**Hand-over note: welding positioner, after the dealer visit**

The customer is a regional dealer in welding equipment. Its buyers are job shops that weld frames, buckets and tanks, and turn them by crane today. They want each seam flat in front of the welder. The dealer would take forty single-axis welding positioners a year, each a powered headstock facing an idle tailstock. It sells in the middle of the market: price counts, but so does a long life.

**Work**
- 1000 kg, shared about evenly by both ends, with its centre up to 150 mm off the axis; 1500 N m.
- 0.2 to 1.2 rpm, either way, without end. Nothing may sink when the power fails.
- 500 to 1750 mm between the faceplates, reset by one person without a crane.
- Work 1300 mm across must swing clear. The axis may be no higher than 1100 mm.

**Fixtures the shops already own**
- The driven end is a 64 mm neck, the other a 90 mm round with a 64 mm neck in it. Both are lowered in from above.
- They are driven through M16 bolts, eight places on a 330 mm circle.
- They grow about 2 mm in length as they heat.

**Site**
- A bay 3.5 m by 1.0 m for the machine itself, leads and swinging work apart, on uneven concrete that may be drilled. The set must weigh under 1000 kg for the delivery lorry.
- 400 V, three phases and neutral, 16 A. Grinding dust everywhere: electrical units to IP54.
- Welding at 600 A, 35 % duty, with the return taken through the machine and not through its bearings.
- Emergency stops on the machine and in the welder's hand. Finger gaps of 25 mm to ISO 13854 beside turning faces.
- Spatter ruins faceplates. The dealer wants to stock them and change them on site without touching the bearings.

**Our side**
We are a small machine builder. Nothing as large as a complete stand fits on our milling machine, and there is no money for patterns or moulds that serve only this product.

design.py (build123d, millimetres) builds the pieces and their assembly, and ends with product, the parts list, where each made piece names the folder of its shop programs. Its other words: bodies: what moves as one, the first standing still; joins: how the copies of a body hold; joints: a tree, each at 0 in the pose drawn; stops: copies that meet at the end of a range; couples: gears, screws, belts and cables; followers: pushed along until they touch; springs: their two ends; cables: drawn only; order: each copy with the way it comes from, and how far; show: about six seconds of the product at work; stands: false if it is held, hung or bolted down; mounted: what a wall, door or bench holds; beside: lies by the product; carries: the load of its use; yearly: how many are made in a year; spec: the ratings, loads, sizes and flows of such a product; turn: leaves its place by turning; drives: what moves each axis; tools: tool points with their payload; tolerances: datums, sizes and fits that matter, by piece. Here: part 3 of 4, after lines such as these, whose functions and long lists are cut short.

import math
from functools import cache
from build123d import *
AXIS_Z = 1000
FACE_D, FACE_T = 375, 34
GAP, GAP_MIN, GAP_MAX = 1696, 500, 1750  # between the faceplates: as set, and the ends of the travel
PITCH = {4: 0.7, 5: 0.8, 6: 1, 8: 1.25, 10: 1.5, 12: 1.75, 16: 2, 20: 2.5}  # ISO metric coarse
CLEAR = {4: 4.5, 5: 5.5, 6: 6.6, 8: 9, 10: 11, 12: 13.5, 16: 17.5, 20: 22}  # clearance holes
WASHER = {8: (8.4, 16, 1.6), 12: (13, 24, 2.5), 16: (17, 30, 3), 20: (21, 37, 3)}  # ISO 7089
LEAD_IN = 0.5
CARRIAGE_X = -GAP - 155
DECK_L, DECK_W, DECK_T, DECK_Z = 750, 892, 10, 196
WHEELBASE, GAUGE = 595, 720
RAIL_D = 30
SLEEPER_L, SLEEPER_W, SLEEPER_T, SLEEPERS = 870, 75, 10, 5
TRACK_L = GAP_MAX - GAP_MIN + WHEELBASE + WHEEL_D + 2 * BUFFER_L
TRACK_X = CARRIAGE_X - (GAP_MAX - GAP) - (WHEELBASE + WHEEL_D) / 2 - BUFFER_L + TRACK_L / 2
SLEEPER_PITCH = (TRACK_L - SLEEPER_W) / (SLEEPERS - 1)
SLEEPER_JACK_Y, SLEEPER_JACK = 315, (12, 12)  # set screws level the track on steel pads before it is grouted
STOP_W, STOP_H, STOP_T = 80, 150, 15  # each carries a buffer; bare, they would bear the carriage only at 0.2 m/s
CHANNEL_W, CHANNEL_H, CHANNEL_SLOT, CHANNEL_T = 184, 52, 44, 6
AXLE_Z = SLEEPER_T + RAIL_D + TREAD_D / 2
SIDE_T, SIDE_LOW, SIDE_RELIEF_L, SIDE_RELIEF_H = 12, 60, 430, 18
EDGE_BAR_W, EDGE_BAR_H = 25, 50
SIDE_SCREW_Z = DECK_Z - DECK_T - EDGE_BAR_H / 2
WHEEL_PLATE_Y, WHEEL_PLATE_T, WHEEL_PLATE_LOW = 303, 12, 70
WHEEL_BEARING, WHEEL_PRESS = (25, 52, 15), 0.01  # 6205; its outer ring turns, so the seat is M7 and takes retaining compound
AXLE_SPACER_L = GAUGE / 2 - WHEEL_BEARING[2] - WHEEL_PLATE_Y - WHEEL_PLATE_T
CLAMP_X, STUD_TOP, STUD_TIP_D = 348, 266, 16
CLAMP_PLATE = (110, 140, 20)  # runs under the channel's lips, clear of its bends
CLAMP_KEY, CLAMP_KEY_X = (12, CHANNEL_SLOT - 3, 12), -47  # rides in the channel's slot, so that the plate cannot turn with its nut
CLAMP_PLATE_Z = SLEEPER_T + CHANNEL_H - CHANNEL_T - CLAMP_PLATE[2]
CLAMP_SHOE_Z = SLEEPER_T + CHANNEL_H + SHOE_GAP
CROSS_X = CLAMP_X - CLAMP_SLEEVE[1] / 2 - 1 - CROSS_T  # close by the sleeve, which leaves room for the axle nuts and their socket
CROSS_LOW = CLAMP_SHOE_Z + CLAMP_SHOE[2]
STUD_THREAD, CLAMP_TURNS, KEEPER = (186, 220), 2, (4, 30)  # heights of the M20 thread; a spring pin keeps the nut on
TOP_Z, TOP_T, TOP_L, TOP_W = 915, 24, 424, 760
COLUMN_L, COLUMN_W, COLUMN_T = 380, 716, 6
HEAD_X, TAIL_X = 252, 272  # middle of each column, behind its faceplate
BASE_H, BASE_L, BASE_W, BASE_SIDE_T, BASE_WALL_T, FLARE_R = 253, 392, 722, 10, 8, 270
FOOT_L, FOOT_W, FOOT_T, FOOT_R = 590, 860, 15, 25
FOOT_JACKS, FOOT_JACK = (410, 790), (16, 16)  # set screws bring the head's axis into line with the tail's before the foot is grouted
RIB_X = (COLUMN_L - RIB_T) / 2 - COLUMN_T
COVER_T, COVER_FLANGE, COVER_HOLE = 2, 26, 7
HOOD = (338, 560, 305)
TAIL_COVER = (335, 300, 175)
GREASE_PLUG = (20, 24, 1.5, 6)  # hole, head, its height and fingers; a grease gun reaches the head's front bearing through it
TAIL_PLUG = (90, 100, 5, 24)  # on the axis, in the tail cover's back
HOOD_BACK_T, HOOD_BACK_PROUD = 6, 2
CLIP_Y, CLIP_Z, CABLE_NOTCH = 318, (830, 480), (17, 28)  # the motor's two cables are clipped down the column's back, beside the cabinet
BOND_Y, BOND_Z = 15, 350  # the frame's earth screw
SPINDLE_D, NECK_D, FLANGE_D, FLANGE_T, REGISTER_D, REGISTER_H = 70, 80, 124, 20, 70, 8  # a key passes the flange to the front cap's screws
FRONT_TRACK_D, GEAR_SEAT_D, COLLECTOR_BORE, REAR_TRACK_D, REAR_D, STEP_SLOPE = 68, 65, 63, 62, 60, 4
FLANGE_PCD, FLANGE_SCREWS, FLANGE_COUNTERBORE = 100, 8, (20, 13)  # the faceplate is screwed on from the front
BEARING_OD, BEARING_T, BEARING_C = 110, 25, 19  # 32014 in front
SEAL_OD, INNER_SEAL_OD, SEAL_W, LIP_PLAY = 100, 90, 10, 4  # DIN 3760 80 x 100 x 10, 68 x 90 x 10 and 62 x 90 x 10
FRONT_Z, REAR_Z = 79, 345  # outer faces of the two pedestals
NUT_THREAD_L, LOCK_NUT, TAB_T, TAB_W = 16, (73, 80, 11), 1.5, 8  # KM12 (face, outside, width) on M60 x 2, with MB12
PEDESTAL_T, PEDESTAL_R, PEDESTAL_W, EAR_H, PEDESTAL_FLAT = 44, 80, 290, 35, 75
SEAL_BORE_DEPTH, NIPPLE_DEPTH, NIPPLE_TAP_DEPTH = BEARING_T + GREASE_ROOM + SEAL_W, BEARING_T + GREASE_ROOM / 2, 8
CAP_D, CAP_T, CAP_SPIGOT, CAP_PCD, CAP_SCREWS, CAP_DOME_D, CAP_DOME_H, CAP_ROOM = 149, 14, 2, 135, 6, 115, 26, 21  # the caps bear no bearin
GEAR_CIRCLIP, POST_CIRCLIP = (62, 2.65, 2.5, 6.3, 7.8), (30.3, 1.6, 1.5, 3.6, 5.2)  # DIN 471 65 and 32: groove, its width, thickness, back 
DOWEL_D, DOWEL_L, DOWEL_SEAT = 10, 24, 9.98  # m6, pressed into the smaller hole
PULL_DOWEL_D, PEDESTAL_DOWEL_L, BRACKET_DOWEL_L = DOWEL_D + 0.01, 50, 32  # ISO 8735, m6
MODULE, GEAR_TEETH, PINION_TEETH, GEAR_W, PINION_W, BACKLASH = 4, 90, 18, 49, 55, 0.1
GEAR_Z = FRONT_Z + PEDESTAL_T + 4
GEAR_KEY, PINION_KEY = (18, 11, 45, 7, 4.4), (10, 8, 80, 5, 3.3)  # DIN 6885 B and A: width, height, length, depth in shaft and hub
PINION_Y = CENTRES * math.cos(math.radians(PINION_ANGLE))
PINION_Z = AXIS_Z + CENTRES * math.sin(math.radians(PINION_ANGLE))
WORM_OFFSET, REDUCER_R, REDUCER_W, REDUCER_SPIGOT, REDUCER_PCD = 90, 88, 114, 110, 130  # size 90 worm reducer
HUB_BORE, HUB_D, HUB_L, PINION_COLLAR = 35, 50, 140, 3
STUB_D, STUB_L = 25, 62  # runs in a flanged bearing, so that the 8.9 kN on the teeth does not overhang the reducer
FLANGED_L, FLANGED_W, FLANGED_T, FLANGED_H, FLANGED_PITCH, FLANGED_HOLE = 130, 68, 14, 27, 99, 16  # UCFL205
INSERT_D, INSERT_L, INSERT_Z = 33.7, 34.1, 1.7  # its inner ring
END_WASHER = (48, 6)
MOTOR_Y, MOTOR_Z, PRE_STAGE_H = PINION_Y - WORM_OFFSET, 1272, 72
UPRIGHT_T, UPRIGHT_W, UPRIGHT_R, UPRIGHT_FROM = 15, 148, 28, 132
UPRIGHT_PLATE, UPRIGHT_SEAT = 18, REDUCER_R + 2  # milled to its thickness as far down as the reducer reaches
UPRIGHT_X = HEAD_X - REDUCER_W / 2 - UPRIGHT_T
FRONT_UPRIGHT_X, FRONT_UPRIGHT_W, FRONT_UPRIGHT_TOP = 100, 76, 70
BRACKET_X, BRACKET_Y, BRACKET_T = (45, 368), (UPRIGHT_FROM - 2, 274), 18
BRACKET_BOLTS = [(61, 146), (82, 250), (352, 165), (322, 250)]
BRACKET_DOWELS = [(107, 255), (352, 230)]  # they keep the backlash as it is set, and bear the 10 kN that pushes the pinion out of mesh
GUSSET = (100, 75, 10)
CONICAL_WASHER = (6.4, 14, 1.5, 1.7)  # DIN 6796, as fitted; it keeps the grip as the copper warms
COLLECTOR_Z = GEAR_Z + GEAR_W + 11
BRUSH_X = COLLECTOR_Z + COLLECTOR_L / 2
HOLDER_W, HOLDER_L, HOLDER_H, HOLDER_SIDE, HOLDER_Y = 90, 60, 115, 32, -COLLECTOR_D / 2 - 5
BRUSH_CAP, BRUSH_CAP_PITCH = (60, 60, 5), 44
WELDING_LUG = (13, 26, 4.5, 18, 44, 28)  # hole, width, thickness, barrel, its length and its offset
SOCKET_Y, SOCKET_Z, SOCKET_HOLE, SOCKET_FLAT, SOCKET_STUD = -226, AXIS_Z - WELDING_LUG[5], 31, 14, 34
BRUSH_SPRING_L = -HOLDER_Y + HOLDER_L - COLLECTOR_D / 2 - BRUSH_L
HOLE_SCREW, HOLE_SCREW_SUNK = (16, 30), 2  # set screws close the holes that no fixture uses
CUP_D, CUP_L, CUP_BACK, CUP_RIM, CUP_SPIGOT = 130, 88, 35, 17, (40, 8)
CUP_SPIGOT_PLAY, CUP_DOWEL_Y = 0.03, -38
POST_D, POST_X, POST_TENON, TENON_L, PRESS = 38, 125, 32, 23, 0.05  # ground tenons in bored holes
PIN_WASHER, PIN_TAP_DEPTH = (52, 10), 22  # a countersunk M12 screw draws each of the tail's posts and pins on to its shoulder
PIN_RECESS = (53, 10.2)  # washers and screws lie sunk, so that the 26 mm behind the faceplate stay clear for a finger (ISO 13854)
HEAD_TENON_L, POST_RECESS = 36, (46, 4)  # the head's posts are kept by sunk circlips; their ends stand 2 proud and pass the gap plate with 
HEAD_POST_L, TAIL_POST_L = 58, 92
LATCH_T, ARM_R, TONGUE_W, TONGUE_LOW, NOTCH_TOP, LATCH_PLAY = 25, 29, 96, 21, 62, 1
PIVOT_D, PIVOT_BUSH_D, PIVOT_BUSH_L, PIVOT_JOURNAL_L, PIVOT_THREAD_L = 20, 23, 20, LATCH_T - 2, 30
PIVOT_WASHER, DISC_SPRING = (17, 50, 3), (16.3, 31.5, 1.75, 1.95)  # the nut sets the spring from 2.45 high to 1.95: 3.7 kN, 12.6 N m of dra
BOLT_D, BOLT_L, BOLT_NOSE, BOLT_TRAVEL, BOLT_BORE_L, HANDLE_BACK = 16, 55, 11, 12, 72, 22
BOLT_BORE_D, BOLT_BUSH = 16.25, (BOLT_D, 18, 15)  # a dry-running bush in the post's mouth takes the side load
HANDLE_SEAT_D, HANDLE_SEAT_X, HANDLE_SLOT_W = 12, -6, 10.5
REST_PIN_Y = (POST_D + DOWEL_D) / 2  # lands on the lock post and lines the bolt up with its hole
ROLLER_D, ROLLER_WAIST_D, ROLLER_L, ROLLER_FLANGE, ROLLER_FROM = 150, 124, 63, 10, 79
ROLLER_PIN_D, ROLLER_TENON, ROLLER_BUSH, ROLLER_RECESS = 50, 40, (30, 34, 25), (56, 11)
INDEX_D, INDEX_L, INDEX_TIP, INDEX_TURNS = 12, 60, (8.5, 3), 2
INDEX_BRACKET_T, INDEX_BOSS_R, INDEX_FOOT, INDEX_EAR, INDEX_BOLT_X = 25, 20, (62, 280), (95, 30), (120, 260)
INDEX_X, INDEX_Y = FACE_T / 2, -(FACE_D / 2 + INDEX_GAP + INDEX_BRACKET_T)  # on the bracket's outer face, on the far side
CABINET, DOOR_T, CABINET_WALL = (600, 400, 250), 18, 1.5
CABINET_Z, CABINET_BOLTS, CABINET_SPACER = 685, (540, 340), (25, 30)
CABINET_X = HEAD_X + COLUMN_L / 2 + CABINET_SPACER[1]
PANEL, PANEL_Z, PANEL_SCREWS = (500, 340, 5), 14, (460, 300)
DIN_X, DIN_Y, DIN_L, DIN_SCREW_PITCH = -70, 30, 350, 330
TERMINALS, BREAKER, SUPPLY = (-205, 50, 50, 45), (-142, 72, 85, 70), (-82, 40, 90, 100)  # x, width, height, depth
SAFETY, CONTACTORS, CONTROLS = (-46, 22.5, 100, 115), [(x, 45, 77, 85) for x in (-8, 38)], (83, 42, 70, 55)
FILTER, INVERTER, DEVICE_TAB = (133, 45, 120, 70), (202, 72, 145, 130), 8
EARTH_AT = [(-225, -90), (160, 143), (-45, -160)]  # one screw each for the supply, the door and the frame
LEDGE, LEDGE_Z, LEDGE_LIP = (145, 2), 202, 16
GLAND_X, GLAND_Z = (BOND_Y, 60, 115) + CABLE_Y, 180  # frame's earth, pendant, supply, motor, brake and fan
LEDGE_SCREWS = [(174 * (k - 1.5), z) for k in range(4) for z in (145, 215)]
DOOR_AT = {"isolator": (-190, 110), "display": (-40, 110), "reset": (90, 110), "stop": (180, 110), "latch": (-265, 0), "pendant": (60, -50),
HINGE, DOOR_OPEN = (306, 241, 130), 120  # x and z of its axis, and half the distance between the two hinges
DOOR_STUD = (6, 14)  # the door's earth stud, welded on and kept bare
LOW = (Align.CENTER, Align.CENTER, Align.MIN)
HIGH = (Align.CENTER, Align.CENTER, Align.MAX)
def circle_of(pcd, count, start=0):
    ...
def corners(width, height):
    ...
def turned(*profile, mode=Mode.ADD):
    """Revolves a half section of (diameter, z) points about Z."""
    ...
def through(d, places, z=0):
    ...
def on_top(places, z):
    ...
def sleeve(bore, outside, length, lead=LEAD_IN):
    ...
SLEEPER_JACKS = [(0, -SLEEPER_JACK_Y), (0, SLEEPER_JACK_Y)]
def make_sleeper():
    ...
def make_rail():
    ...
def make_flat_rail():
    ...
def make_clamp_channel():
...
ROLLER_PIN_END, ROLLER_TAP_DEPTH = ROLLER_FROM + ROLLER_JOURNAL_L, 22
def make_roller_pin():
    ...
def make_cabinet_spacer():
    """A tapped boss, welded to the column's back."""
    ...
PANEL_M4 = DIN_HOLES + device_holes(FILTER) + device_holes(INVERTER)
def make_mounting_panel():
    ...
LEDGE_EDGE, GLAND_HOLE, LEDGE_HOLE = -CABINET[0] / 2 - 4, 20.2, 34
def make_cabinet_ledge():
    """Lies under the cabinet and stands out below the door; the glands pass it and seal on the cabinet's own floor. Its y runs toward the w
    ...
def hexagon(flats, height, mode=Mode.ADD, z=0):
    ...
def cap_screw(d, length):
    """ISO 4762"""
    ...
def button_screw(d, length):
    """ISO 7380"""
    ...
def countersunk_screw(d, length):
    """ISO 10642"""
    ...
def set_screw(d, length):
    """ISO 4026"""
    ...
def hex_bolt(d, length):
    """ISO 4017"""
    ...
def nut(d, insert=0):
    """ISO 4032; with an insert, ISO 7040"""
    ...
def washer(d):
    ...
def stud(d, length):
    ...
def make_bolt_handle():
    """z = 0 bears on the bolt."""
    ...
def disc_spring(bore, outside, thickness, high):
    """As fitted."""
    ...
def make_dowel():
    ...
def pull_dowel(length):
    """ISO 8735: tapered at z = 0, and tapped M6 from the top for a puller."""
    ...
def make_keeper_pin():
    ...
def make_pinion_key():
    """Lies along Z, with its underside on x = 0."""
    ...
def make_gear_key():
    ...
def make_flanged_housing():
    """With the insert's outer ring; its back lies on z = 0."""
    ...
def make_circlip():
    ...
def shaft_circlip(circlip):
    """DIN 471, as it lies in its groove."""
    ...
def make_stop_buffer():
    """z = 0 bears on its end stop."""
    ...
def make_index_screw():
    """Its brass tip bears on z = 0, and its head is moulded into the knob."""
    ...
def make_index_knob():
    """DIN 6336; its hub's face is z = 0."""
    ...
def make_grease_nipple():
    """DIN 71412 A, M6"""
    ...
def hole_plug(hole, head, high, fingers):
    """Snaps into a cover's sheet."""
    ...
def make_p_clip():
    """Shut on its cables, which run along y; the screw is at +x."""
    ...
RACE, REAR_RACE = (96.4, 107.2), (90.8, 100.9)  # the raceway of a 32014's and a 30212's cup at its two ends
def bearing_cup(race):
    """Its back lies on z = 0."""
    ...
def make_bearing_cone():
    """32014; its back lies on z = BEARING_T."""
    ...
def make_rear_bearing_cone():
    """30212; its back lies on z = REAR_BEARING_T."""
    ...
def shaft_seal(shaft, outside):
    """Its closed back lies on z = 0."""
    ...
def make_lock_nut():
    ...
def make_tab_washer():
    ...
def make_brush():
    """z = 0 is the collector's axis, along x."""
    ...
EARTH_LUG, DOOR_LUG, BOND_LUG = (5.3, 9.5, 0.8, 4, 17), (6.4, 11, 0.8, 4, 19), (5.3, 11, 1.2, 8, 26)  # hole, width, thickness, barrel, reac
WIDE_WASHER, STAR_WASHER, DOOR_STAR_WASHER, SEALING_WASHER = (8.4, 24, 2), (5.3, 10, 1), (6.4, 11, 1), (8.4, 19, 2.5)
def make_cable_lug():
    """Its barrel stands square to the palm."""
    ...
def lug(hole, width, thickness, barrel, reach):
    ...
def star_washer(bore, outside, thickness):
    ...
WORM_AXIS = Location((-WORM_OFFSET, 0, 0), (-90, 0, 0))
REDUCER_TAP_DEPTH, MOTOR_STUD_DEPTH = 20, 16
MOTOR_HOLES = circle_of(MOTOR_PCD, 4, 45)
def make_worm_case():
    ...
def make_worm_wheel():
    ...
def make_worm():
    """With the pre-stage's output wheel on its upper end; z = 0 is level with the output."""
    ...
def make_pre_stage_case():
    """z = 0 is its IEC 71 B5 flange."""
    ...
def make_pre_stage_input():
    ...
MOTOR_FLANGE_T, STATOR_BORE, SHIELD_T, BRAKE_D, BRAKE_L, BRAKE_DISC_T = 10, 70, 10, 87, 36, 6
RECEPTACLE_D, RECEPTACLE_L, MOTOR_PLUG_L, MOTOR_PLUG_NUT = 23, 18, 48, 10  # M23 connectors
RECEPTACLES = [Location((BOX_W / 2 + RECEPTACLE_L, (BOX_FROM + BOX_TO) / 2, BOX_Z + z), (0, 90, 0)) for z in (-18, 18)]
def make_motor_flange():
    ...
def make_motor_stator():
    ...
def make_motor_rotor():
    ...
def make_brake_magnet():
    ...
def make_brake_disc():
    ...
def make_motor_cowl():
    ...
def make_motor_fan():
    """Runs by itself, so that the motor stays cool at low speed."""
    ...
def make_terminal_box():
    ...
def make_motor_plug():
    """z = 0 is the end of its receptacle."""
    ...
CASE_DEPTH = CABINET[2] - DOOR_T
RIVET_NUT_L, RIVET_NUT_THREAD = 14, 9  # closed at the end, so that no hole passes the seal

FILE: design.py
def make_enclosure():
    """Supplied with its holes and rivet nuts to drawing."""
    width, height, _ = CABINET
    with BuildPart() as case:
        Box(width, height, CASE_DEPTH, align=LOW)
        with Locations((0, 0, CASE_DEPTH / 2)):
            Box(width - 2 * CABINET_WALL, height - 2 * CABINET_WALL, CASE_DEPTH - 2 * CABINET_WALL, mode=Mode.SUBTRACT)
        with Locations((0, 0, CASE_DEPTH)):
            Box(width - 32, height - 32, 10, mode=Mode.SUBTRACT)
        with on_top(corners(*PANEL_SCREWS), 0):
            Cylinder(8, PANEL_Z, align=LOW)
        with on_top(corners(*PANEL_SCREWS), PANEL_Z):
            Cylinder(8 / 2, 12, align=HIGH, mode=Mode.SUBTRACT)
        through(CLEAR[8], corners(*CABINET_BOLTS))
        with Locations(*[Location((x, -height / 2, z), (-90, 0, 0)) for x, z in LEDGE_SCREWS]):
            Cylinder(4, RIVET_NUT_L, align=LOW)
            Cylinder(5 / 2, RIVET_NUT_THREAD, align=LOW, mode=Mode.SUBTRACT)
        with Locations(*[Location((x, -height / 2, GLAND_Z), (-90, 0, 0)) for x in GLAND_X]):
            Cylinder(GLAND_HOLE / 2, 10, mode=Mode.SUBTRACT)
        with Locations(*[Location((HINGE[0], y, HINGE[1]), (-90, 0, 0)) for y in (-HINGE[2], HINGE[2])]):
            Cylinder(5, 20, align=HIGH)
            Cylinder(2.5, 14, align=LOW)
        with Locations(*[(width / 2, y, HINGE[1]) for y in (-HINGE[2], HINGE[2])]):
            Box(5, 20, 30, align=(Align.MIN, Align.MAX, Align.MAX))
        face, (sin, cos) = CABINET[2] - HINGE[1], (f(math.radians(DOOR_OPEN)) for f in (math.sin, math.cos))
        for y in (-HINGE[2], HINGE[2]):  # a wing on each hinge stops the open door
            with BuildSketch(Plane.XZ.offset(-y)):
                with Locations(HINGE[:2]):
                    Polygon((-2, -30), *[(out * sin - along * cos, out * cos + along * sin) for out, along in ((face + 5, 24), (face, 24), (face, 4))], (-2, 0), align=None)
            extrude(amount=20)
    return case.part


DISPLAY_CUT = (92, 45)


def make_door():
    width, height, depth = CABINET
    with BuildPart() as door:
        with Locations((0, 0, CASE_DEPTH)):
            Box(width - 4, height - 4, DOOR_T, align=LOW)
            Box(width - 8, height - 8, DOOR_T - 2, align=LOW, mode=Mode.SUBTRACT)
        with Locations(*[(width / 2 - 3, y, HINGE[1]) for y in (-HINGE[2], HINGE[2])]):
            Box(6, 20, 6, align=(Align.MIN, Align.MIN, Align.CENTER))
        with Locations(*[Location((HINGE[0], y, HINGE[1]), (-90, 0, 0)) for y in (-HINGE[2], HINGE[2])]):
            Cylinder(5, 20, align=LOW)
            Cylinder(2.55, 20, align=LOW, mode=Mode.SUBTRACT)
        through(22.3, [DOOR_AT[k] for k in ("isolator", "reset", "stop", "latch")])
        with Locations((*DOOR_AT["display"], depth)):
            Box(*DISPLAY_CUT, 10, mode=Mode.SUBTRACT)
        with Locations((*DOOR_AT["earth"], depth - 2)):
            Cylinder(DOOR_STUD[0] / 2, DOOR_STUD[1], align=HIGH)
    return door.part


def make_door_latch():
    """A quarter-turn latch that only a double-bit key turns (EN 60204-1); its cam reaches behind the enclosure's rim."""
    behind = DOOR_T + CABINET_WALL
    with BuildPart() as latch:
        turned((0, 5), (26, 5), (28, 0), (22, 0), (22, -2.1), (27, -2.1), (27, -8), (16, -8), (16, -behind), (0, -behind))
        with Locations((0, 0, 5)):
            Cylinder(8, 10, align=HIGH, mode=Mode.SUBTRACT)
            Cylinder(2.5, 10, align=HIGH)
            Box(2, 10, 10, align=HIGH)
        with Locations((-11, 0, -behind)):
            Box(40, 18, 3, align=HIGH)
    return latch.part


def panel_head(*profile):
    """The outside of a 22 mm control, with its threaded neck."""
    with BuildPart() as head:
        turned((0, -13), (22, -13), (22, 0), *profile)
    return head.part


def make_stop_button():
    return panel_head((29.5, 0), (29.5, 11), (18, 11), (18, 20), (40, 20), (40, 30), (36, 36), (24, 39), (0, 39))


def make_reset_button():
    return panel_head((29.5, 0), (29.5, 11), (23, 11), (23, 10), (0, 10))


def make_isolator_knob():
    with BuildPart() as knob:
        add(panel_head((44, 0), (44, 12), (0, 12)))
        Box(60, 60, 5, align=LOW)
        Box(10, 48, 30, align=LOW)
    return knob.part


CONTACTS, ISOLATOR = (30, 38, 45), (44, 52, 58)


def contact_block(width, height, depth):
    """Screws on the neck from behind the door."""
    with BuildPart() as block:
        with Locations((0, 0, -2)):
            Box(width, height, depth, align=HIGH)
            Cylinder(22 / 2, 13, align=HIGH, mode=Mode.SUBTRACT)
    return block.part


DISPLAY_DEPTH = 70


def make_display():
    with BuildPart() as display:
        Box(DISPLAY_CUT[0] - 0.2, DISPLAY_CUT[1] - 0.2, DISPLAY_DEPTH, align=HIGH)
        Box(96, 48, 6, align=LOW)
        with Locations((0, 0, 6)):
            Box(76, 26, 1, mode=Mode.SUBTRACT)
        with Locations((0, 0, -2)):
            Box(DISPLAY_CUT[0] + 0.8, 12, 4, align=HIGH)  # catches
    return display.part


PENDANT = (75, 230, 55)


def make_pendant():
    """Emergency stop, speed knob, direction switch, start and stop buttons and rapid button; a magnet in its back holds it on the door."""
    with BuildPart() as pendant:
        Box(*PENDANT, align=LOW)
        fillet(pendant.edges().filter_by(Axis.Z), 10)
        for y, d, h in ((88, 40, 30), (46, 28, 18), (12, 28, 20), (-22, 28, 10), (-56, 28, 13), (-90, 28, 10)):
            with Locations((0, y, PENDANT[2])):
                Cylinder(d / 2, h, align=LOW)
        with Locations(Location((0, -PENDANT[1] / 2, PENDANT[2] - 15), (90, 0, 0))):
            Cylinder(10, 22, align=LOW)
    return pendant.part


def make_din_rail():
    """EN 60715 TH 35 x 7.5"""
    with BuildPart() as rail:
        with BuildSketch(Plane.YZ):
            Polygon((0, 0), (13.5, 0), (13.5, 6.5), (17.5, 6.5), (17.5, 7.5), (12.5, 7.5), (12.5, 1), (0, 1), align=None)
            mirror(about=Plane.YZ)
        extrude(amount=DIN_L / 2, both=True)
        through(CLEAR[4], [(i * DIN_SCREW_PITCH / 2, 0) for i in (-1, 1)])
    return rail.part


TERMINAL_Z = 30  # wires enter every unit this far off the panel


def din_unit(device, poles):
    """Snaps on the rail; a row of screw terminals above and below."""
    _, width, height, depth = device
    with BuildPart() as unit:
        with Locations((0, 0, 4)):
            Box(width, height, 0.65 * depth + 6, align=LOW)
            Box(width, min(45, 0.5 * height), depth, align=LOW)
        with BuildSketch(Plane.YZ):
            Polygon((-17.6, 7.5), (-17.6, 6.45), (-17, 6.45), (-17.6, 4), (17.6, 4), (17, 6.45), (17.6, 6.45), (17.6, 7.5), align=None)
        extrude(amount=width, both=True, mode=Mode.SUBTRACT)
        with Locations((0, 0, 0.65 * depth + 10)):
            with GridLocations(width / poles, height - 10, poles, 2):
                Cylinder(2.2, 6, mode=Mode.SUBTRACT)
    return unit.part


def panel_unit(device, fins=0):
    """Screwed to the panel by a tab at each end."""
    _, width, height, depth = device
    with BuildPart() as unit:
        Box(width, height, depth, align=LOW)
        Box(width, height + 4 * DEVICE_TAB, 2, align=LOW)
        through(CLEAR[4], [(0, i * (height / 2 + DEVICE_TAB)) for i in (-1, 1)])
        if fins:
            with Locations((0, 0, 12)):
                with GridLocations(width / (fins + 1), 0, fins, 1):
                    Box(4, height, 16, mode=Mode.SUBTRACT)
            with Locations((0, height / 4, depth)):
                Box(width - 20, 40, 2, mode=Mode.SUBTRACT)  # keypad
    return unit.part


LOOM, LOOM_PITCH, LOOM_CLAMP, LOOM_Y = (6, 6, 4, 4, 4, 3), 10, (66, 16, 16), 125  # the six leads to the door lie side by side, its earth wire last
LOOM_MIDDLE = (len(LOOM) - 1) / 2


def make_cable_clamp():
    """Shut on its leads; its adhesive face is z = 0."""
    width, length, height = LOOM_CLAMP
    with BuildPart() as clamp:
        with BuildSketch(Plane.XZ):
            RectangleRounded(width, height, 2, align=(Align.CENTER, Align.MIN))
            for k, d in enumerate(LOOM):
                with Locations(((k - LOOM_MIDDLE) * LOOM_PITCH, height / 2)):
                    Circle(d / 2, mode=Mode.SUBTRACT)
        extrude(amount=length / 2, both=True)
    return clamp.part


GLAND_H = 27


def make_gland():
    with BuildPart() as gland:
        turned((0, -8), (20, -8), (20, 0), (24, 0), (24, 19), (16, GLAND_H), (0, GLAND_H))
        hexagon(25, 6.5)
        hexagon(25, 9.5, z=7.5)
        Hole(13 / 2)
    return gland.part


def make_gland_nut():
    with BuildPart() as part:
        hexagon(24, 3)
        Hole(20 / 2)
    return part.part


SOCKET_D, SOCKET_STEM, SOCKET_TAP_DEPTH, SOCKET_NUT_L = 50, 24, 20, 18


def make_welding_socket():
    """Insulated panel socket with the 13 mm bore of EN 60974-12 couplers."""
    collar, deep = SOCKET_HOLE - 0.6, HOOD_BACK_T - 1
    with BuildPart() as socket:
        turned((12, -SOCKET_STUD), (SOCKET_STEM, -SOCKET_STUD), (SOCKET_STEM, -deep), (collar, -deep), (collar, 0), (SOCKET_D, 0), (SOCKET_D, 8), (36, 22), (13, 22), (13, -6), (0, -6),
               (0, SOCKET_TAP_DEPTH - SOCKET_STUD), (12, SOCKET_TAP_DEPTH - SOCKET_STUD))
        with Locations((0, SOCKET_FLAT - 0.3, 0)):
            Box(collar, collar, deep, align=(Align.CENTER, Align.MIN, Align.MAX), mode=Mode.SUBTRACT)
    return socket.part


def make_socket_nut():
    """With the insulating ring that bears on the wall."""
    with BuildPart() as part:
        Cylinder(SOCKET_D / 2, 8, align=LOW)
        hexagon(32, SOCKET_NUT_L)
        Hole(SOCKET_STEM / 2)
    return part.part


def make_mains_plug():
    with BuildPart() as plug:
        turned((0, 0), (22, 0), (34, 25), (60, 50), (64, 95), (56, 95), (56, 130), (50, 130), (50, 98), (0, 98))
        with on_top(circle_of(26.5, 5), 98):
            Cylinder(2.5, 28, align=LOW)
    return plug.part


# ================================================================ places
X, Y, Z = Vector(1, 0, 0), Vector(0, 1, 0), Vector(0, 0, 1)
FLIP = Rot(0, 180, 0)


def frame(origin, x_dir, z_dir):
    return Plane(origin, x_dir, z_dir).location


def facing_x(x, y, z):
    """For what stands across the machine: its y points up and its z along +x."""
    return frame((x, y, z), Y, X)


def facing_near(x, y, z):
    """For what stands along the machine: its y points up and its z along -y."""
    return frame((x, y, z), X, -Y)


def each(place, points, z=0, turn=Location()):
    return [place * Pos(x, y, z) * turn for x, y in points]


HEAD, TAIL = Location(), Location((-GAP, 0, 0), (0, 0, 180))  # each stand, with x running back from its faceplate
STANDS = (HEAD, TAIL)
COLUMNS = ((HEAD, HEAD_X, FOOT_T), (TAIL, TAIL_X, DECK_Z))
BACKWARD = [stand * facing_x(0, 0, AXIS_Z) for stand in STANDS]
FORWARD = [place * FLIP for place in BACKWARD]
POSTS = list(zip(FORWARD, (HEAD_POST_L, TAIL_POST_L)))
LOCKS = [place * Pos(-POST_X, 0, z - LATCH_PLAY) for place, z in POSTS]  # on each lock post's face
PEDESTALS = [place * end for place in BACKWARD for end in (Pos(0, 0, FRONT_Z) * FLIP, Pos(0, 0, REAR_Z))]
CARRIAGE = Pos(CARRIAGE_X, 0, 0)
BOTH_WAYS = (Location(), Rot(0, 0, 180))
CARRIAGE_SIDES = [CARRIAGE * turn for turn in BOTH_WAYS]
WHEELS = [side * facing_near(i * WHEELBASE / 2, -GAUGE / 2, AXLE_Z) for side in CARRIAGE_SIDES for i in (-1, 1)]
CLAMPS = [side * Pos(CLAMP_X, 0, 0) for side in reversed(CARRIAGE_SIDES)]
SLEEPER_PLACES = [Pos(TRACK_X + (k - (SLEEPERS - 1) / 2) * SLEEPER_PITCH, 0, 0) for k in range(SLEEPERS)]
BUFFERS = [facing_x(TRACK_X + end * TRACK_L / 2, i * GAUGE / 2, AXLE_Z) * turn for end, turn in ((-1, Location()), (1, FLIP)) for i in (-1, 1)]
ROLLERS = each(FORWARD[1], ROLLER_PLACES)
PIN_BACKS = each(FORWARD[1], POST_PLACES + ROLLER_PLACES, PIN_RECESS[1] - FACE_T, FLIP)
INDEX = TAIL * facing_near(INDEX_X, -FACE_D / 2, AXIS_Z)  # on the rim
REDUCER = facing_x(HEAD_X, PINION_Y, PINION_Z)
PINION_PHASE = Rot(0, 0, 180 / PINION_TEETH)

PINION = REDUCER * PINION_PHASE * Pos(0, 0, -HUB_L / 2 - PINION_HUB_Z)
MOTOR = Pos(HEAD_X, MOTOR_Y, MOTOR_Z)
COLLECTOR, BRUSH = BACKWARD[0] * Pos(0, 0, COLLECTOR_Z), facing_near(BRUSH_X, 0, AXIS_Z)
HOLDER_END = -HOLDER_Y + HOLDER_L
BACK_X, HOOD_BACK_X = HEAD_X + COLUMN_L / 2, HOOD_X + HOOD[0] / 2 + HOOD_BACK_PROUD
P_CLIPS = [facing_x(BACK_X, CLIP_Y, z) for z in CLIP_Z]
ON_HOOD_BACK = facing_x(HOOD_BACK_X, 0, TOP_Z)
SOCKET = facing_x(HOOD_BACK_X, SOCKET_Y, SOCKET_Z)
SOCKET_END = SOCKET * Pos(0, 0, -SOCKET_STUD) * FLIP
FLANGED = facing_x(FRONT_UPRIGHT_X, PINION_Y, PINION_Z) * FLIP
BOX = facing_x(CABINET_X, 0, CABINET_Z)
ON_PANEL = BOX * Pos(0, 0, PANEL_Z + PANEL[2])
EARTH_POINTS = [ON_PANEL * Pos(*at) * Rot(0, 0, turn) for at, turn in zip(EARTH_AT, (90, 0, 0))] + [facing_x(BACK_X, BOND_Y, BOND_Z) * Rot(0, 0, 90)]
EARTH_LUGS = [(place * Pos(0, 0, STAR_WASHER[2]), sizes) for place, sizes in zip(EARTH_POINTS, (EARTH_LUG, EARTH_LUG, BOND_LUG, BOND_LUG))]
WIRING_Z, LOOM_DOOR_X = PANEL_Z + PANEL[2] + TERMINAL_Z, 250
LOOM_CLAMPS = [BOX * frame((CABINET[0] / 2 - CABINET_WALL, LOOM_Y, WIRING_Z + LOOM_MIDDLE * LOOM_PITCH), Z, -X), BOX * frame((LOOM_DOOR_X, LOOM_Y, CABINET[2] - 2), -X, -Z)]  # on the case's side and on the door
DOOR = {name: BOX * Pos(x, y, CABINET[2]) for name, (x, y) in DOOR_AT.items()}
DOOR_EARTH = DOOR["earth"] * Pos(0, 0, -2) * FLIP * Rot(0, 0, 90)  # at the foot of the stud
ON_DOOR_WASHER = DOOR_EARTH * Pos(0, 0, DOOR_STAR_WASHER[2])
FLOOR_Z = CABINET_Z - CABINET[1] / 2
UNDER_FLOOR_Z = FLOOR_Z - LEDGE[1]
COIL, COIL_R, COIL_TURNS = (800, 400), (175, 115), 4  # where the 5 m supply and pendant leads lie
PLUG_AT = (COIL[0] + 120, COIL[1] + COIL_R[0] + 75, 32)

if __name__ == "__main__":
    sleeper, rail, channel, stop, wheel, axle = make_sleeper(), make_rail(), make_clamp_channel(), make_end_stop(), make_wheel(), make_axle()
    pedestal, spindle, latch, roller, roller_pin, dowel = make_pedestal(), make_spindle(), make_latch(), make_roller(), make_roller_pin(), make_dowel()
    cone, rear_cone, front_cap, rear_cap = make_bearing_cone(), make_rear_bearing_cone(), make_front_cap(), make_rear_cap()
    cap_screw_m6, flange_screw, cover_screw = cap_screw(6, 20), cap_screw(12, 40), button_screw(6, 12)
    bore, seat, width = WHEEL_BEARING
    assembly = Compound(children=[
        *[place * sleeper for place in SLEEPER_PLACES],  # Sleeper
        *[hole * set_screw(*SLEEPER_JACK) for place in SLEEPER_PLACES for hole in each(place, SLEEPER_JACKS, SLEEPER_JACK[1])],  # Sleeper jack screw
        Pos(TRACK_X, -GAUGE / 2, SLEEPER_T + RAIL_D / 2) * rail,  # Rail-1
        Pos(TRACK_X, GAUGE / 2, SLEEPER_T + RAIL_D / 2) * make_flat_rail(),  # Flat rail-1
        *[Pos(TRACK_X, 0, SLEEPER_T) * turn * Pos(0, -CHANNEL_W / 2, 0) * channel for turn in BOTH_WAYS],  # Clamp channel
        *[facing_x(x, i * GAUGE / 2, 0) * stop for x in (TRACK_X - TRACK_L / 2 - STOP_T, TRACK_X + TRACK_L / 2) for i in (-1, 1)],  # End stop
        *[place * make_stop_buffer() for place in BUFFERS],  # Stop buffer
        CARRIAGE * Pos(0, 0, DECK_Z - DECK_T) * make_deck(),  # Deck-1
        *[side * facing_near(0, -WHEEL_PLATE_Y, WHEEL_PLATE_LOW) * make_wheel_plate() for side in CARRIAGE_SIDES],  # Wheel plate
        *[side * facing_x(CROSS_X, 0, CROSS_LOW) * make_cross_plate() for side in CARRIAGE_SIDES],  # Cross plate
        *[side * facing_near(0, SIDE_T + EDGE_BAR_W - DECK_W / 2, SIDE_SCREW_Z) * make_edge_bar() for side in CARRIAGE_SIDES],  # Edge bar
        *[side * facing_near(0, SIDE_T - DECK_W / 2, SIDE_LOW) * make_side_plate() for side in CARRIAGE_SIDES],  # Side plate
        *[side * facing_near(x, -DECK_W / 2, SIDE_SCREW_Z) * button_screw(10, 30) for side in CARRIAGE_SIDES for x in SIDE_SCREW_X],  # Side screw
        *[place * wheel for place in WHEELS[:2]],  # Wheel
        *[place * make_floating_wheel() for place in WHEELS[2:]],  # Floating wheel
        *[place * Pos(0, 0, z) * sleeve(bore, 33.6, width, 0) for place in WHEELS for z in (-width, 0)],  # Wheel bearing inner ring
        *[place * Pos(0, 0, z) * sleeve(33.8, seat, width, 0.3) for place in WHEELS for z in (-width, 0)],  # Wheel bearing outer ring
        *[place * Pos(0, 0, width) * make_circlip() for place in WHEELS],  # Wheel circlip
        *[place * axle for place in WHEELS],  # Axle
        *[place * Pos(0, 0, -width - AXLE_SPACER_L) * make_axle_spacer() for place in WHEELS],  # Axle spacer
        *[place * Pos(0, 0, AXLE_SHOULDER - 1) * FLIP * washer(20) for place in WHEELS],  # Axle washer
        *[place * Pos(0, 0, AXLE_SHOULDER - 1 - WASHER[20][2]) * FLIP * nut(20, 6) for place in WHEELS],  # Axle nut
        *[place * Pos(0, 0, CLAMP_PLATE_Z) * make_clamp_plate() for place in CLAMPS],  # Clamp plate
        *[place * Pos(CLAMP_KEY_X, 0, CLAMP_PLATE_Z + CLAMP_PLATE[2]) * make_clamp_key() for place in CLAMPS],  # Clamp key
        *[place * make_clamp_stud() for place in CLAMPS],  # Clamp stud
        *[place * facing_near(0, KEEPER[1] / 2, KEEPER_Z) * make_keeper_pin() for place in CLAMPS],  # Keeper pin
        *[place * Pos(0, 0, CLAMP_SHOE_Z) * make_clamp_shoe() for place in CLAMPS],  # Clamp shoe
        *[place * Pos(0, 0, CROSS_LOW) * make_clamp_sleeve() for place in CLAMPS],  # Clamp sleeve
        *[place * Pos(0, 0, DECK_Z) * washer(20) for place in CLAMPS],  # Clamp washer
        *[place * Pos(0, 0, DECK_Z + WASHER[20][2]) * nut(20) for place in CLAMPS],  # Clamp nut
        Pos(HEAD_X, 0, 0) * make_foot(),  # Foot-1
        *[place * set_screw(*FOOT_JACK) for place in each(Pos(HEAD_X, 0, 0), corners(*FOOT_JACKS), FOOT_JACK[1])],  # Foot jack screw
        *[facing_near(HEAD_X, y, FOOT_T) * make_head_base_side() for y in (BASE_SIDE_T - BASE_W / 2, BASE_W / 2)],  # Head base side
        *[facing_near(-GAP - TAIL_X, y, DECK_Z) * make_tail_base_side() for y in (BASE_SIDE_T - BASE_W / 2, BASE_W / 2)],  # Tail base side
        *[stand * Pos(x, 0, z) * turn * facing_x(COLUMN_L / 2 - COLUMN_T, 0, 0) * make_base_wall() for stand, x, z in COLUMNS for turn in BOTH_WAYS],  # Base wall
        Pos(HEAD_X, 0, FOOT_T + BASE_H) * make_head_column(),  # Head column-1
        TAIL * Pos(TAIL_X, 0, DECK_Z + BASE_H) * make_tail_column(),  # Tail column-1
        facing_x(BACK_X - COLUMN_T, 0, FOOT_T + BASE_H) * make_head_column_back(),  # Head column back-1
        TAIL * facing_x(TAIL_X + COLUMN_L / 2 - COLUMN_T, 0, DECK_Z + BASE_H) * make_tail_column_back(),  # Tail column back-1
        *[stand * Pos(x + i * RIB_X, 0, TOP_Z - TOP_T) * make_rib() for stand, x, _ in COLUMNS for i in (-1, 1)],  # Rib
        Pos(0, 0, TOP_Z) * make_head_top_plate(),  # Head top plate-1
        TAIL * Pos(0, 0, TOP_Z) * make_tail_top_plate(),  # Tail top plate-1
        *[place * countersunk_screw(12, 45) for stand, x, _ in COLUMNS for place in each(stand, top_screws(x), TOP_Z - 0.1)],  # Top screw
        TAIL * facing_near(0, INDEX_Y + INDEX_BRACKET_T, TOP_Z) * make_index_bracket(),  # Index bracket-1
        *[place * washer(12) for place in each(TAIL, INDEX_BOLTS, TOP_Z + INDEX_EAR[1])],  # Index washer
        *[place * hex_bolt(12, 50) for place in each(TAIL, INDEX_BOLTS, TOP_Z + INDEX_EAR[1] + WASHER[12][2])],  # Index bolt
        INDEX * make_index_screw(),  # Index screw-1
        INDEX * Pos(0, 0, INDEX_L) * make_index_knob(),  # Index knob-1
        Pos(HOOD_X, 0, TOP_Z) * make_hood(),  # Hood-1
        facing_x(HOOD_X - HOOD[0] / 2, 0, TOP_Z) * make_hood_front(),  # Hood front-1
        BACKWARD[0] * Pos(0, 0, HOOD_X - HOOD[0] / 2 + COVER_T) * make_flange_wiper(),  # Flange wiper-1
        BACKWARD[0] * Pos(0, 0, GAP_PLATE_X) * make_gap_plate(),  # Gap plate-1
        *[place * countersunk_screw(4, 10) for place in each(FORWARD[0], GAP_SCREWS, -GAP_PLATE_X - 0.1)],  # Gap screw
        Pos(HEAD_X, MOTOR_Y, TOP_Z + HOOD[2]) * make_motor_collar(),  # Motor collar-1
        Pos(PLUG_X, 0, TOP_Z + HOOD[2]) * hole_plug(*GREASE_PLUG),  # Hole plug-1
        ON_HOOD_BACK * Pos(0, 0, -HOOD_BACK_T) * make_hood_back(),  # Hood back-1
        ON_HOOD_BACK * make_hatch(),  # Hatch-1
        *[place * button_screw(6, 8) for place in each(ON_HOOD_BACK, HATCH_SCREWS, COVER_T)],  # Hatch screw
        TAIL * Pos(TAIL_COVER_X, 0, TOP_Z) * make_tail_cover(),  # Tail cover-1
        TAIL * facing_x(TAIL_COVER_X - TAIL_COVER[0] / 2, 0, TOP_Z) * make_tail_cover_front(),  # Tail cover front-1
        TAIL * facing_x(TAIL_COVER_X + TAIL_COVER[0] / 2 - COVER_T, 0, TOP_Z) * make_tail_cover_back(),  # Tail cover back-1
        BACKWARD[1] * Pos(0, 0, TAIL_COVER_X + TAIL_COVER[0] / 2) * hole_plug(*TAIL_PLUG),  # Tail plug-1
        *[place * cover_screw for place in each(HEAD, HOOD_SCREWS, TOP_Z + COVER_T) + each(TAIL, TAIL_COVER_SCREWS, TOP_Z + COVER_T)],  # Cover screw
        *[place * pedestal for place in PEDESTALS],  # Pedestal
        *[place * NIPPLE * make_grease_nipple() for place in PEDESTALS],  # Grease nipple
        *[place * pull_dowel(PEDESTAL_DOWEL_L) for stand in STANDS for place in each(stand, PEDESTAL_DOWELS, TOP_Z - DOWEL_SUNK)],  # Pedestal dowel
        *[place * washer(16) for stand in STANDS for place in each(stand, PEDESTAL_BOLTS, TOP_Z + EAR_H)],  # Pedestal washer
        *[place * hex_bolt(16, 60) for stand in STANDS for place in each(stand, PEDESTAL_BOLTS, TOP_Z + EAR_H + WASHER[16][2])],  # Pedestal bolt
        *[place * Pos(0, 0, -BEARING_T) * bearing_cup(RACE) for place in PEDESTALS[::2]],  # Spindle bearing cup
        *[place * Pos(0, 0, -BEARING_T) * cone for place in PEDESTALS[::2]],  # Spindle bearing cone
        *[place * Pos(0, 0, -SEAL_BORE_DEPTH) * shaft_seal(FRONT_TRACK_D, INNER_SEAL_OD) for place in PEDESTALS[::2]],  # Inner seal
        *[place * Pos(0, 0, -BEARING_T) * bearing_cup(REAR_RACE) for place in PEDESTALS[1::2]],  # Rear bearing cup
        *[place * Pos(0, 0, -BEARING_T) * rear_cone for place in PEDESTALS[1::2]],  # Rear bearing cone
        *[place * Pos(0, 0, -SEAL_BORE_DEPTH) * shaft_seal(REAR_TRACK_D, INNER_SEAL_OD) for place in PEDESTALS[1::2]],  # Rear seal
        *[place * front_cap for place in PEDESTALS[::2]],  # Front cap
        *[place * Pos(0, 0, CAP_SEAL_FLOOR - SEAL_W) * shaft_seal(NECK_D, SEAL_OD) for place in PEDESTALS[::2]],  # Front seal
        *[place * rear_cap for place in PEDESTALS[1::2]],  # Rear cap
        *[hole * cap_screw_m6 for place in PEDESTALS for hole in each(place, CAP_HOLES, CAP_T - CAP_COUNTERBORE[1])],  # Cap screw
        *[place * spindle for place in BACKWARD],  # Spindle
        *[place * Pos(0, 0, NUT_Z) * make_tab_washer() for place in BACKWARD],  # Tab washer
        *[place * Pos(0, 0, NUT_Z + TAB_T) * make_lock_nut() for place in BACKWARD],  # Lock nut
        FORWARD[0] * make_head_faceplate(),  # Head faceplate-1
        FORWARD[1] * make_tail_faceplate(),  # Tail faceplate-1
        *[hole * set_screw(*HOLE_SCREW) for place in FORWARD for hole in each(place, FIXTURE_PLACES, -HOLE_SCREW_SUNK)],  # Hole screw
        *[hole * flange_screw for place in FORWARD for hole in each(place, FLANGE_HOLES, -FLANGE_COUNTERBORE[1])],  # Flange screw
        *[hole * dowel for place in BACKWARD for hole in each(place, FLANGE_DOWELS, FACE_T - DOWEL_L / 2)],  # Flange dowel
        FORWARD[0] * make_cup(),  # Cup-1
        FORWARD[0] * Pos(0, CUP_DOWEL_Y, -DOWEL_L / 2) * dowel,  # Cup dowel-1
        FORWARD[0] * Pos(0, 0, CUP_BACK - CUP_COUNTERBORE[1]) * cap_screw(16, 70),  # Cup screw-1
        FORWARD[0] * Pos(POST_X, 0, 0) * make_head_pivot_post(),  # Head pivot post-1
        FORWARD[1] * Pos(POST_X, 0, 0) * make_tail_pivot_post(),  # Tail pivot post-1
        FORWARD[0] * Pos(-POST_X, 0, 0) * make_head_lock_post(),  # Head lock post-1
        FORWARD[1] * Pos(-POST_X, 0, 0) * make_tail_lock_post(),  # Tail lock post-1
        *[place * shaft_circlip(POST_CIRCLIP) for place in each(FORWARD[0], POST_PLACES, POST_RECESS[1] - FACE_T, FLIP)],  # Post circlip
        *[place * make_pin_washer() for place in PIN_BACKS],  # Pin washer
        *[place * Pos(0, 0, PIN_WASHER[1] - 0.1) * countersunk_screw(12, 30) for place in PIN_BACKS],  # Pin bolt
        *[place * Pos(0, 0, z) * latch for place, z in POSTS],  # Latch
        *[place * Pos(POST_X, 0, z + LEAD_IN) * sleeve(PIVOT_D, PIVOT_BUSH_D, PIVOT_BUSH_L, 0.3) for place, z in POSTS],  # Latch bush
        *[place * Pos(-POST_X, REST_PIN_Y, z - DOWEL_L / 2) * dowel for place, z in POSTS],  # Latch rest pin
        *[place * Pos(POST_X, 0, z + LATCH_T) * sleeve(*PIVOT_WASHER, 0) for place, z in POSTS],  # Pivot washer
        *[place * Pos(POST_X, 0, z + LATCH_T + PIVOT_WASHER[2]) * disc_spring(*DISC_SPRING) for place, z in POSTS],  # Disc spring
        *[place * Pos(POST_X, 0, z + LATCH_T + PIVOT_WASHER[2] + DISC_SPRING[3]) * nut(16, 4.8) for place, z in POSTS],  # Pivot nut
        *[place * Pos(0, 0, -BOLT_BUSH_DEPTH) * sleeve(*BOLT_BUSH, 0.3) for place in LOCKS],  # Bolt bush
        *[place * Pos(0, 0, BOLT_NOSE - BOLT_L) * make_lock_bolt() for place in LOCKS],  # Lock bolt
        *[place * Pos(0, 0, -BOLT_BORE_L) * make_bolt_spring() for place in LOCKS],  # Bolt spring
        *[place * Location((HANDLE_SEAT_X, 0, -HANDLE_BACK), (0, -90, 0)) * make_bolt_handle() for place in LOCKS],  # Bolt handle
        *[place * roller_pin for place in ROLLERS],  # Roller pin
        *[place * Pos(0, 0, ROLLER_FROM) * roller for place in ROLLERS],  # Roller
        *[place * Pos(0, 0, ROLLER_FROM + 0.5 + k * ROLLER_BUSH[2]) * sleeve(*ROLLER_BUSH, 0.4) for place in ROLLERS for k in (0, 1)],  # Roller bush
        *[place * make_end_washer() for place in [PINION * Pos(0, 0, PINION_HUB_Z + HUB_L)] + [p * Pos(0, 0, ROLLER_PIN_END) for p in ROLLERS]],  # End washer
        *[place * Pos(0, 0, ROLLER_PIN_END + END_WASHER[1]) * hex_bolt(12, 25) for place in ROLLERS],  # Roller bolt
        BACKWARD[0] * Pos(0, 0, GEAR_Z) * make_bull_gear(),  # Bull gear-1
        *[BACKWARD[0] * Pos(0, 0, z) * shaft_circlip(GEAR_CIRCLIP) for z in (GEAR_Z - GEAR_CIRCLIP[2], GEAR_Z + GEAR_W)],  # Gear circlip
        *[BACKWARD[0] * turn * Pos(GEAR_SEAT_D / 2 - GEAR_KEY[3], 0, GEAR_Z + GEAR_W / 2) * make_gear_key() for turn in BOTH_WAYS],  # Gear key
        PINION * make_pinion_shaft(),  # Pinion shaft-1
        PINION * Pos(HUB_BORE / 2 - PINION_KEY[3], 0, PINION_KEY_Z) * make_pinion_key(),  # Pinion key-1
        PINION * Pos(0, 0, PINION_HUB_Z + HUB_L + END_WASHER[1]) * hex_bolt(12, 30),  # Pinion bolt-1
        Pos(0, 0, TOP_Z) * make_bracket_foot(),  # Bracket foot-1
        facing_x(UPRIGHT_X, PINION_Y, PINION_Z) * make_bracket_upright(),  # Bracket upright-1
        facing_x(FRONT_UPRIGHT_X, PINION_Y, PINION_Z) * make_bracket_front(),  # Bracket front-1
        FLANGED * make_flanged_housing(),  # Flanged housing-1
        FLANGED * Pos(0, 0, INSERT_Z) * sleeve(STUB_D, INSERT_D, INSERT_L, 0.6),  # Flanged inner ring-1
        *[place * washer(12) for place in each(FLANGED, FLANGED_HOLES, FLANGED_T)],  # Housing washer
        *[place * hex_bolt(12, 30) for place in each(FLANGED, FLANGED_HOLES, FLANGED_T + WASHER[12][2])],  # Housing bolt
        facing_near(UPRIGHT_X + UPRIGHT_PLATE, PINION_Y + 2 * GUSSET[2], TOP_Z + BRACKET_T) * make_bracket_gusset(),  # Bracket gusset-1
        *[place * pull_dowel(BRACKET_DOWEL_L) for place in each(HEAD, BRACKET_DOWELS, TOP_Z - DOWEL_SUNK)],  # Bracket dowel
        *[place * washer(12) for place in each(HEAD, BRACKET_BOLTS, TOP_Z + BRACKET_T)],  # Bracket washer
        *[place * cap_screw(12, 40) for place in each(HEAD, BRACKET_BOLTS, TOP_Z + BRACKET_T + WASHER[12][2])],  # Bracket screw
        *[place * countersunk_screw(10, 30) for place in each(REDUCER, REDUCER_HOLES, 0.1 - REDUCER_W / 2 - UPRIGHT_T, FLIP)],  # Reducer screw
        REDUCER * make_worm_case(),  # Worm case-1
        REDUCER * PINION_PHASE * make_worm_wheel(),  # Worm wheel-1
        REDUCER * WORM_AXIS * make_worm(),  # Worm-1
        MOTOR * make_pre_stage_case(),  # Pre-stage case-1
        MOTOR * make_pre_stage_input(),  # Pre-stage input-1
        MOTOR * make_motor_flange(),  # Motor flange-1
        MOTOR * make_motor_stator(),  # Motor stator-1
        MOTOR * make_motor_rotor(),  # Motor rotor-1
        MOTOR * make_brake_magnet(),  # Brake magnet-1
        MOTOR * make_brake_disc(),  # Brake disc-1
        MOTOR * make_motor_cowl(),  # Motor cowl-1
        MOTOR * make_motor_fan(),  # Motor fan-1
        MOTOR * make_terminal_box(),  # Terminal box-1
        MOTOR * RECEPTACLES[0] * make_motor_plug(),  # Motor plug-1
        MOTOR * RECEPTACLES[1] * make_motor_plug(),  # Brake plug-1
        *[place * stud(8, 35) for place in each(MOTOR, MOTOR_HOLES, 35 - MOTOR_STUD_DEPTH)],  # Motor stud
        *[place * nut(8) for place in each(MOTOR, MOTOR_HOLES, MOTOR_FLANGE_T)],  # Motor nut
        COLLECTOR * make_collector_ring(),  # Collector ring-1

        *[COLLECTOR * place * disc_spring(*CONICAL_WASHER) for place in COLLECTOR_SCREWS],  # Collector washer
        *[COLLECTOR * place * Pos(0, 0, CONICAL_WASHER[3]) * cap_screw(6, 25) for place in COLLECTOR_SCREWS],  # Collector screw
        BRUSH * Pos(0, 0, -HOLDER_Y) * make_brush_holder(),  # Brush holder-1
        *[place * sleeve(*WIDE_WASHER, 0) for place in each(HEAD, HOLDER_BOLTS, TOP_Z + HOLDER_H)],  # Holder washer
        *[place * cap_screw(8, 130) for place in each(HEAD, HOLDER_BOLTS, TOP_Z + HOLDER_H + WIDE_WASHER[2])],  # Holder screw
        BRUSH * make_brush(),  # Brush-1
        BRUSH * Pos(0, 0, HOLDER_END - BRUSH_SPRING_L) * make_brush_spring(),  # Brush spring-1
        BRUSH * Pos(0, 0, HOLDER_END) * make_brush_cap(),  # Brush cap-1
        *[place * cap_screw(5, 16) for place in each(BRUSH, HOLDER_CAP_HOLES, HOLDER_END + BRUSH_CAP[2])],  # Brush cap screw
        SOCKET * make_welding_socket(),  # Welding socket-1
        SOCKET * Pos(0, 0, -HOOD_BACK_T) * FLIP * make_socket_nut(),  # Socket nut-1
        SOCKET_END * make_cable_lug(),  # Cable lug-1
        SOCKET_END * Pos(0, 0, WELDING_LUG[2]) * hex_bolt(12, 20),  # Lug bolt-1
        *[place * make_p_clip() for place in P_CLIPS],  # P-clip
        *[place * Pos(P_CLIP_SCREW, 0, P_CLIP_LEGS) * button_screw(5, 8) for place in P_CLIPS],  # Clip screw
        *[place * make_cabinet_spacer() for place in each(BOX, corners(*CABINET_BOLTS), -CABINET_SPACER[1])],  # Cabinet spacer
        BOX * make_enclosure(),  # Enclosure-1
        *[place * sleeve(*SEALING_WASHER, 0) for place in each(BOX, corners(*CABINET_BOLTS), CABINET_WALL)],  # Sealing washer
        *[place * cap_screw(8, 16) for place in each(BOX, corners(*CABINET_BOLTS), CABINET_WALL + SEALING_WASHER[2])],  # Cabinet screw
        BOX * Pos(0, 0, PANEL_Z) * make_mounting_panel(),  # Mounting panel-1
        *[place * button_screw(8, 16) for place in each(ON_PANEL, corners(*PANEL_SCREWS))],  # Panel screw
        ON_PANEL * Pos(DIN_X, DIN_Y) * make_din_rail(),  # DIN rail-1
        ON_PANEL * Pos(TERMINALS[0], DIN_Y) * din_unit(TERMINALS, 8),  # Terminal row-1
        ON_PANEL * Pos(BREAKER[0], DIN_Y) * din_unit(BREAKER, 4),  # Circuit breaker-1
        ON_PANEL * Pos(SUPPLY[0], DIN_Y) * din_unit(SUPPLY, 4),  # Power supply-1
        ON_PANEL * Pos(SAFETY[0], DIN_Y) * din_unit(SAFETY, 4),  # Safety relay-1
        *[ON_PANEL * Pos(contactor[0], DIN_Y) * din_unit(contactor, 5) for contactor in CONTACTORS],  # Brake contactor
        ON_PANEL * Pos(CONTROLS[0], DIN_Y) * din_unit(CONTROLS, 8),  # Control terminals-1
        ON_PANEL * Pos(FILTER[0], DIN_Y) * panel_unit(FILTER),  # Mains filter-1
        ON_PANEL * Pos(INVERTER[0], DIN_Y) * panel_unit(INVERTER, 7),  # Inverter-1
        *[place * button_screw(4, 8) for place in each(ON_PANEL, PANEL_M4[:2], 1) + each(ON_PANEL, PANEL_M4[2:], 2)],  # Unit screw
        *[place * star_washer(*STAR_WASHER) for place in EARTH_POINTS],  # Earth lock washer
        *[place * lug(*sizes) for place, sizes in EARTH_LUGS[:2]],  # Earth lug
        *[place * lug(*sizes) for place, sizes in EARTH_LUGS[2:]],  # Bond lug
        *[place * Pos(0, 0, sizes[2]) * button_screw(5, 8) for place, sizes in EARTH_LUGS],  # Earth screw
        *[place * make_cable_clamp() for place in LOOM_CLAMPS],  # Cable clamp
        frame((CABINET_X + LEDGE_Z, 0, UNDER_FLOOR_Z), Y, Z) * make_cabinet_ledge(),  # Cabinet ledge-1
        *[Pos(CABINET_X + z, x, UNDER_FLOOR_Z) * FLIP * button_screw(5, 8) for x, z in LEDGE_SCREWS],  # Ledge screw
        *[Pos(CABINET_X + GLAND_Z, x, FLOOR_Z) * FLIP * make_gland() for x in GLAND_X],  # Cabinet gland
        *[Pos(CABINET_X + GLAND_Z, x, FLOOR_Z + CABINET_WALL) * make_gland_nut() for x in GLAND_X],  # Gland nut
        BOX * make_door(),  # Door-1
        DOOR_EARTH * star_washer(*DOOR_STAR_WASHER),  # Door earth washer-1
        ON_DOOR_WASHER * lug(*DOOR_LUG),  # Door earth lug-1
        ON_DOOR_WASHER * Pos(0, 0, DOOR_LUG[2]) * nut(DOOR_STUD[0]),  # Door earth nut-1
        DOOR["latch"] * make_door_latch(),  # Door latch-1
        DOOR["isolator"] * make_isolator_knob(),  # Isolator knob-1
        DOOR["isolator"] * contact_block(*ISOLATOR),  # Isolator switch-1
        DOOR["stop"] * make_stop_button(),  # Stop button-1
        DOOR["stop"] * contact_block(*CONTACTS),  # Stop contacts-1
        DOOR["reset"] * make_reset_button(),  # Reset button-1
        DOOR["reset"] * contact_block(*CONTACTS),  # Reset contacts-1
        DOOR["display"] * make_display(),  # Display-1
        DOOR["pendant"] * make_pendant(),  # Pendant-1
        facing_x(*PLUG_AT) * make_mains_plug(),  # Mains plug-1
    ])


# ================================================================ product
RED, BLACK, GREY, LIGHT = "#d2403e paint", "#444444 paint", "#777777 paint", "#c2c2c2 paint"
S235, S355, DC01, C45, CRMO = "mild steel S235", "structural steel S355", "steel DC01", "steel C45", "alloy steel 42CrMo4"
REDUCER_NAME = "helical-worm reducer size 90, 240:1 (12:1 two-stage helical pre-stage, 20:1 two-start worm), 450 N m, hollow shaft 35, input IEC 71 B5"
MOTOR_NAME = "brake motor IEC 71 B5, 0.37 kW, 1370 rpm, 230/400 V, IP55, with 5 N m spring-applied brake 24 V 20 W, thermal switch, separate fan 230 V 20 W and two M23 receptacles"
ENCLOSURE_NAME = "steel wall enclosure 600 x 400 x 250, IP54, with lift-off door that stops at 120 degrees, M6 earth stud and double-bit key latch"
BEARING_NAME, REAR_BEARING_NAME = "taper roller bearing 32014, 70 x 110 x 25", "taper roller bearing 30212, 60 x 110 x 23.75"
FLANGED_NAME = "two-bolt flanged bearing UCFL205, greased for life, with grub screws for a 25 shaft"
SOCKET_NAME = "welding cable panel socket 70-95, 600 A at 35 % duty, insulated, M12 terminal"
STOP_NAME, RESET_NAME = "latching mushroom emergency stop for a 22 mm hole, two positive-opening contacts, 24 V", "push button 22 mm, momentary, 1 NO, 24 V"
ISOLATOR_NAME = "main switch 16 A 400 V, 4-pole, padlockable, with terminal shrouds, for a 22 mm hole"


def thread(d, start, end, male=False, pitch=None):
    return {"male": male, "d": d, "pitch": pitch or PITCH[d], "from": list(start), "to": list(end)}


def made(name, material, finish, **more):
    return {name: {"folder": name.lower().replace(" ", "_"), "material": material, "finish": finish, **more}}


def bought(name, sold_as, material=None, finish=None, grams=None, **more):
    known = {"material": material, "finish": finish, "grams": grams}
    return {name: {"bought": sold_as, **{word: value for word, value in known.items() if value}, **more}}


NECK_THREAD = [thread(22, (0, 0, -0.5), (0, 0, -13), True, 1.5)]
BLOCK_THREAD = [thread(22, (0, 0, -2), (0, 0, -15), False, 1.5)]
GLAND_THREAD = [thread(20, (0, 0, 0), (0, 0, -8), True, 1.5)]
DOWEL_NAME, BUSH_MATERIAL = f"ISO2338 {DOWEL_D}x{DOWEL_L}", "mild steel strip with sintered bronze and PTFE lining"
INDEX_NAME = "star knob 50, DIN 6336, with an M12 x 60 stud and brass tip"
MOTOR_PLUG_THREAD = [thread(RECEPTACLE_D, (0, 0, 0), (0, 0, -MOTOR_PLUG_NUT), False, 1)]
GLAND_NAME = "cable gland M20 x 1.5, cable 7 to 13 mm, nylon, IP68"
PIECES = {}
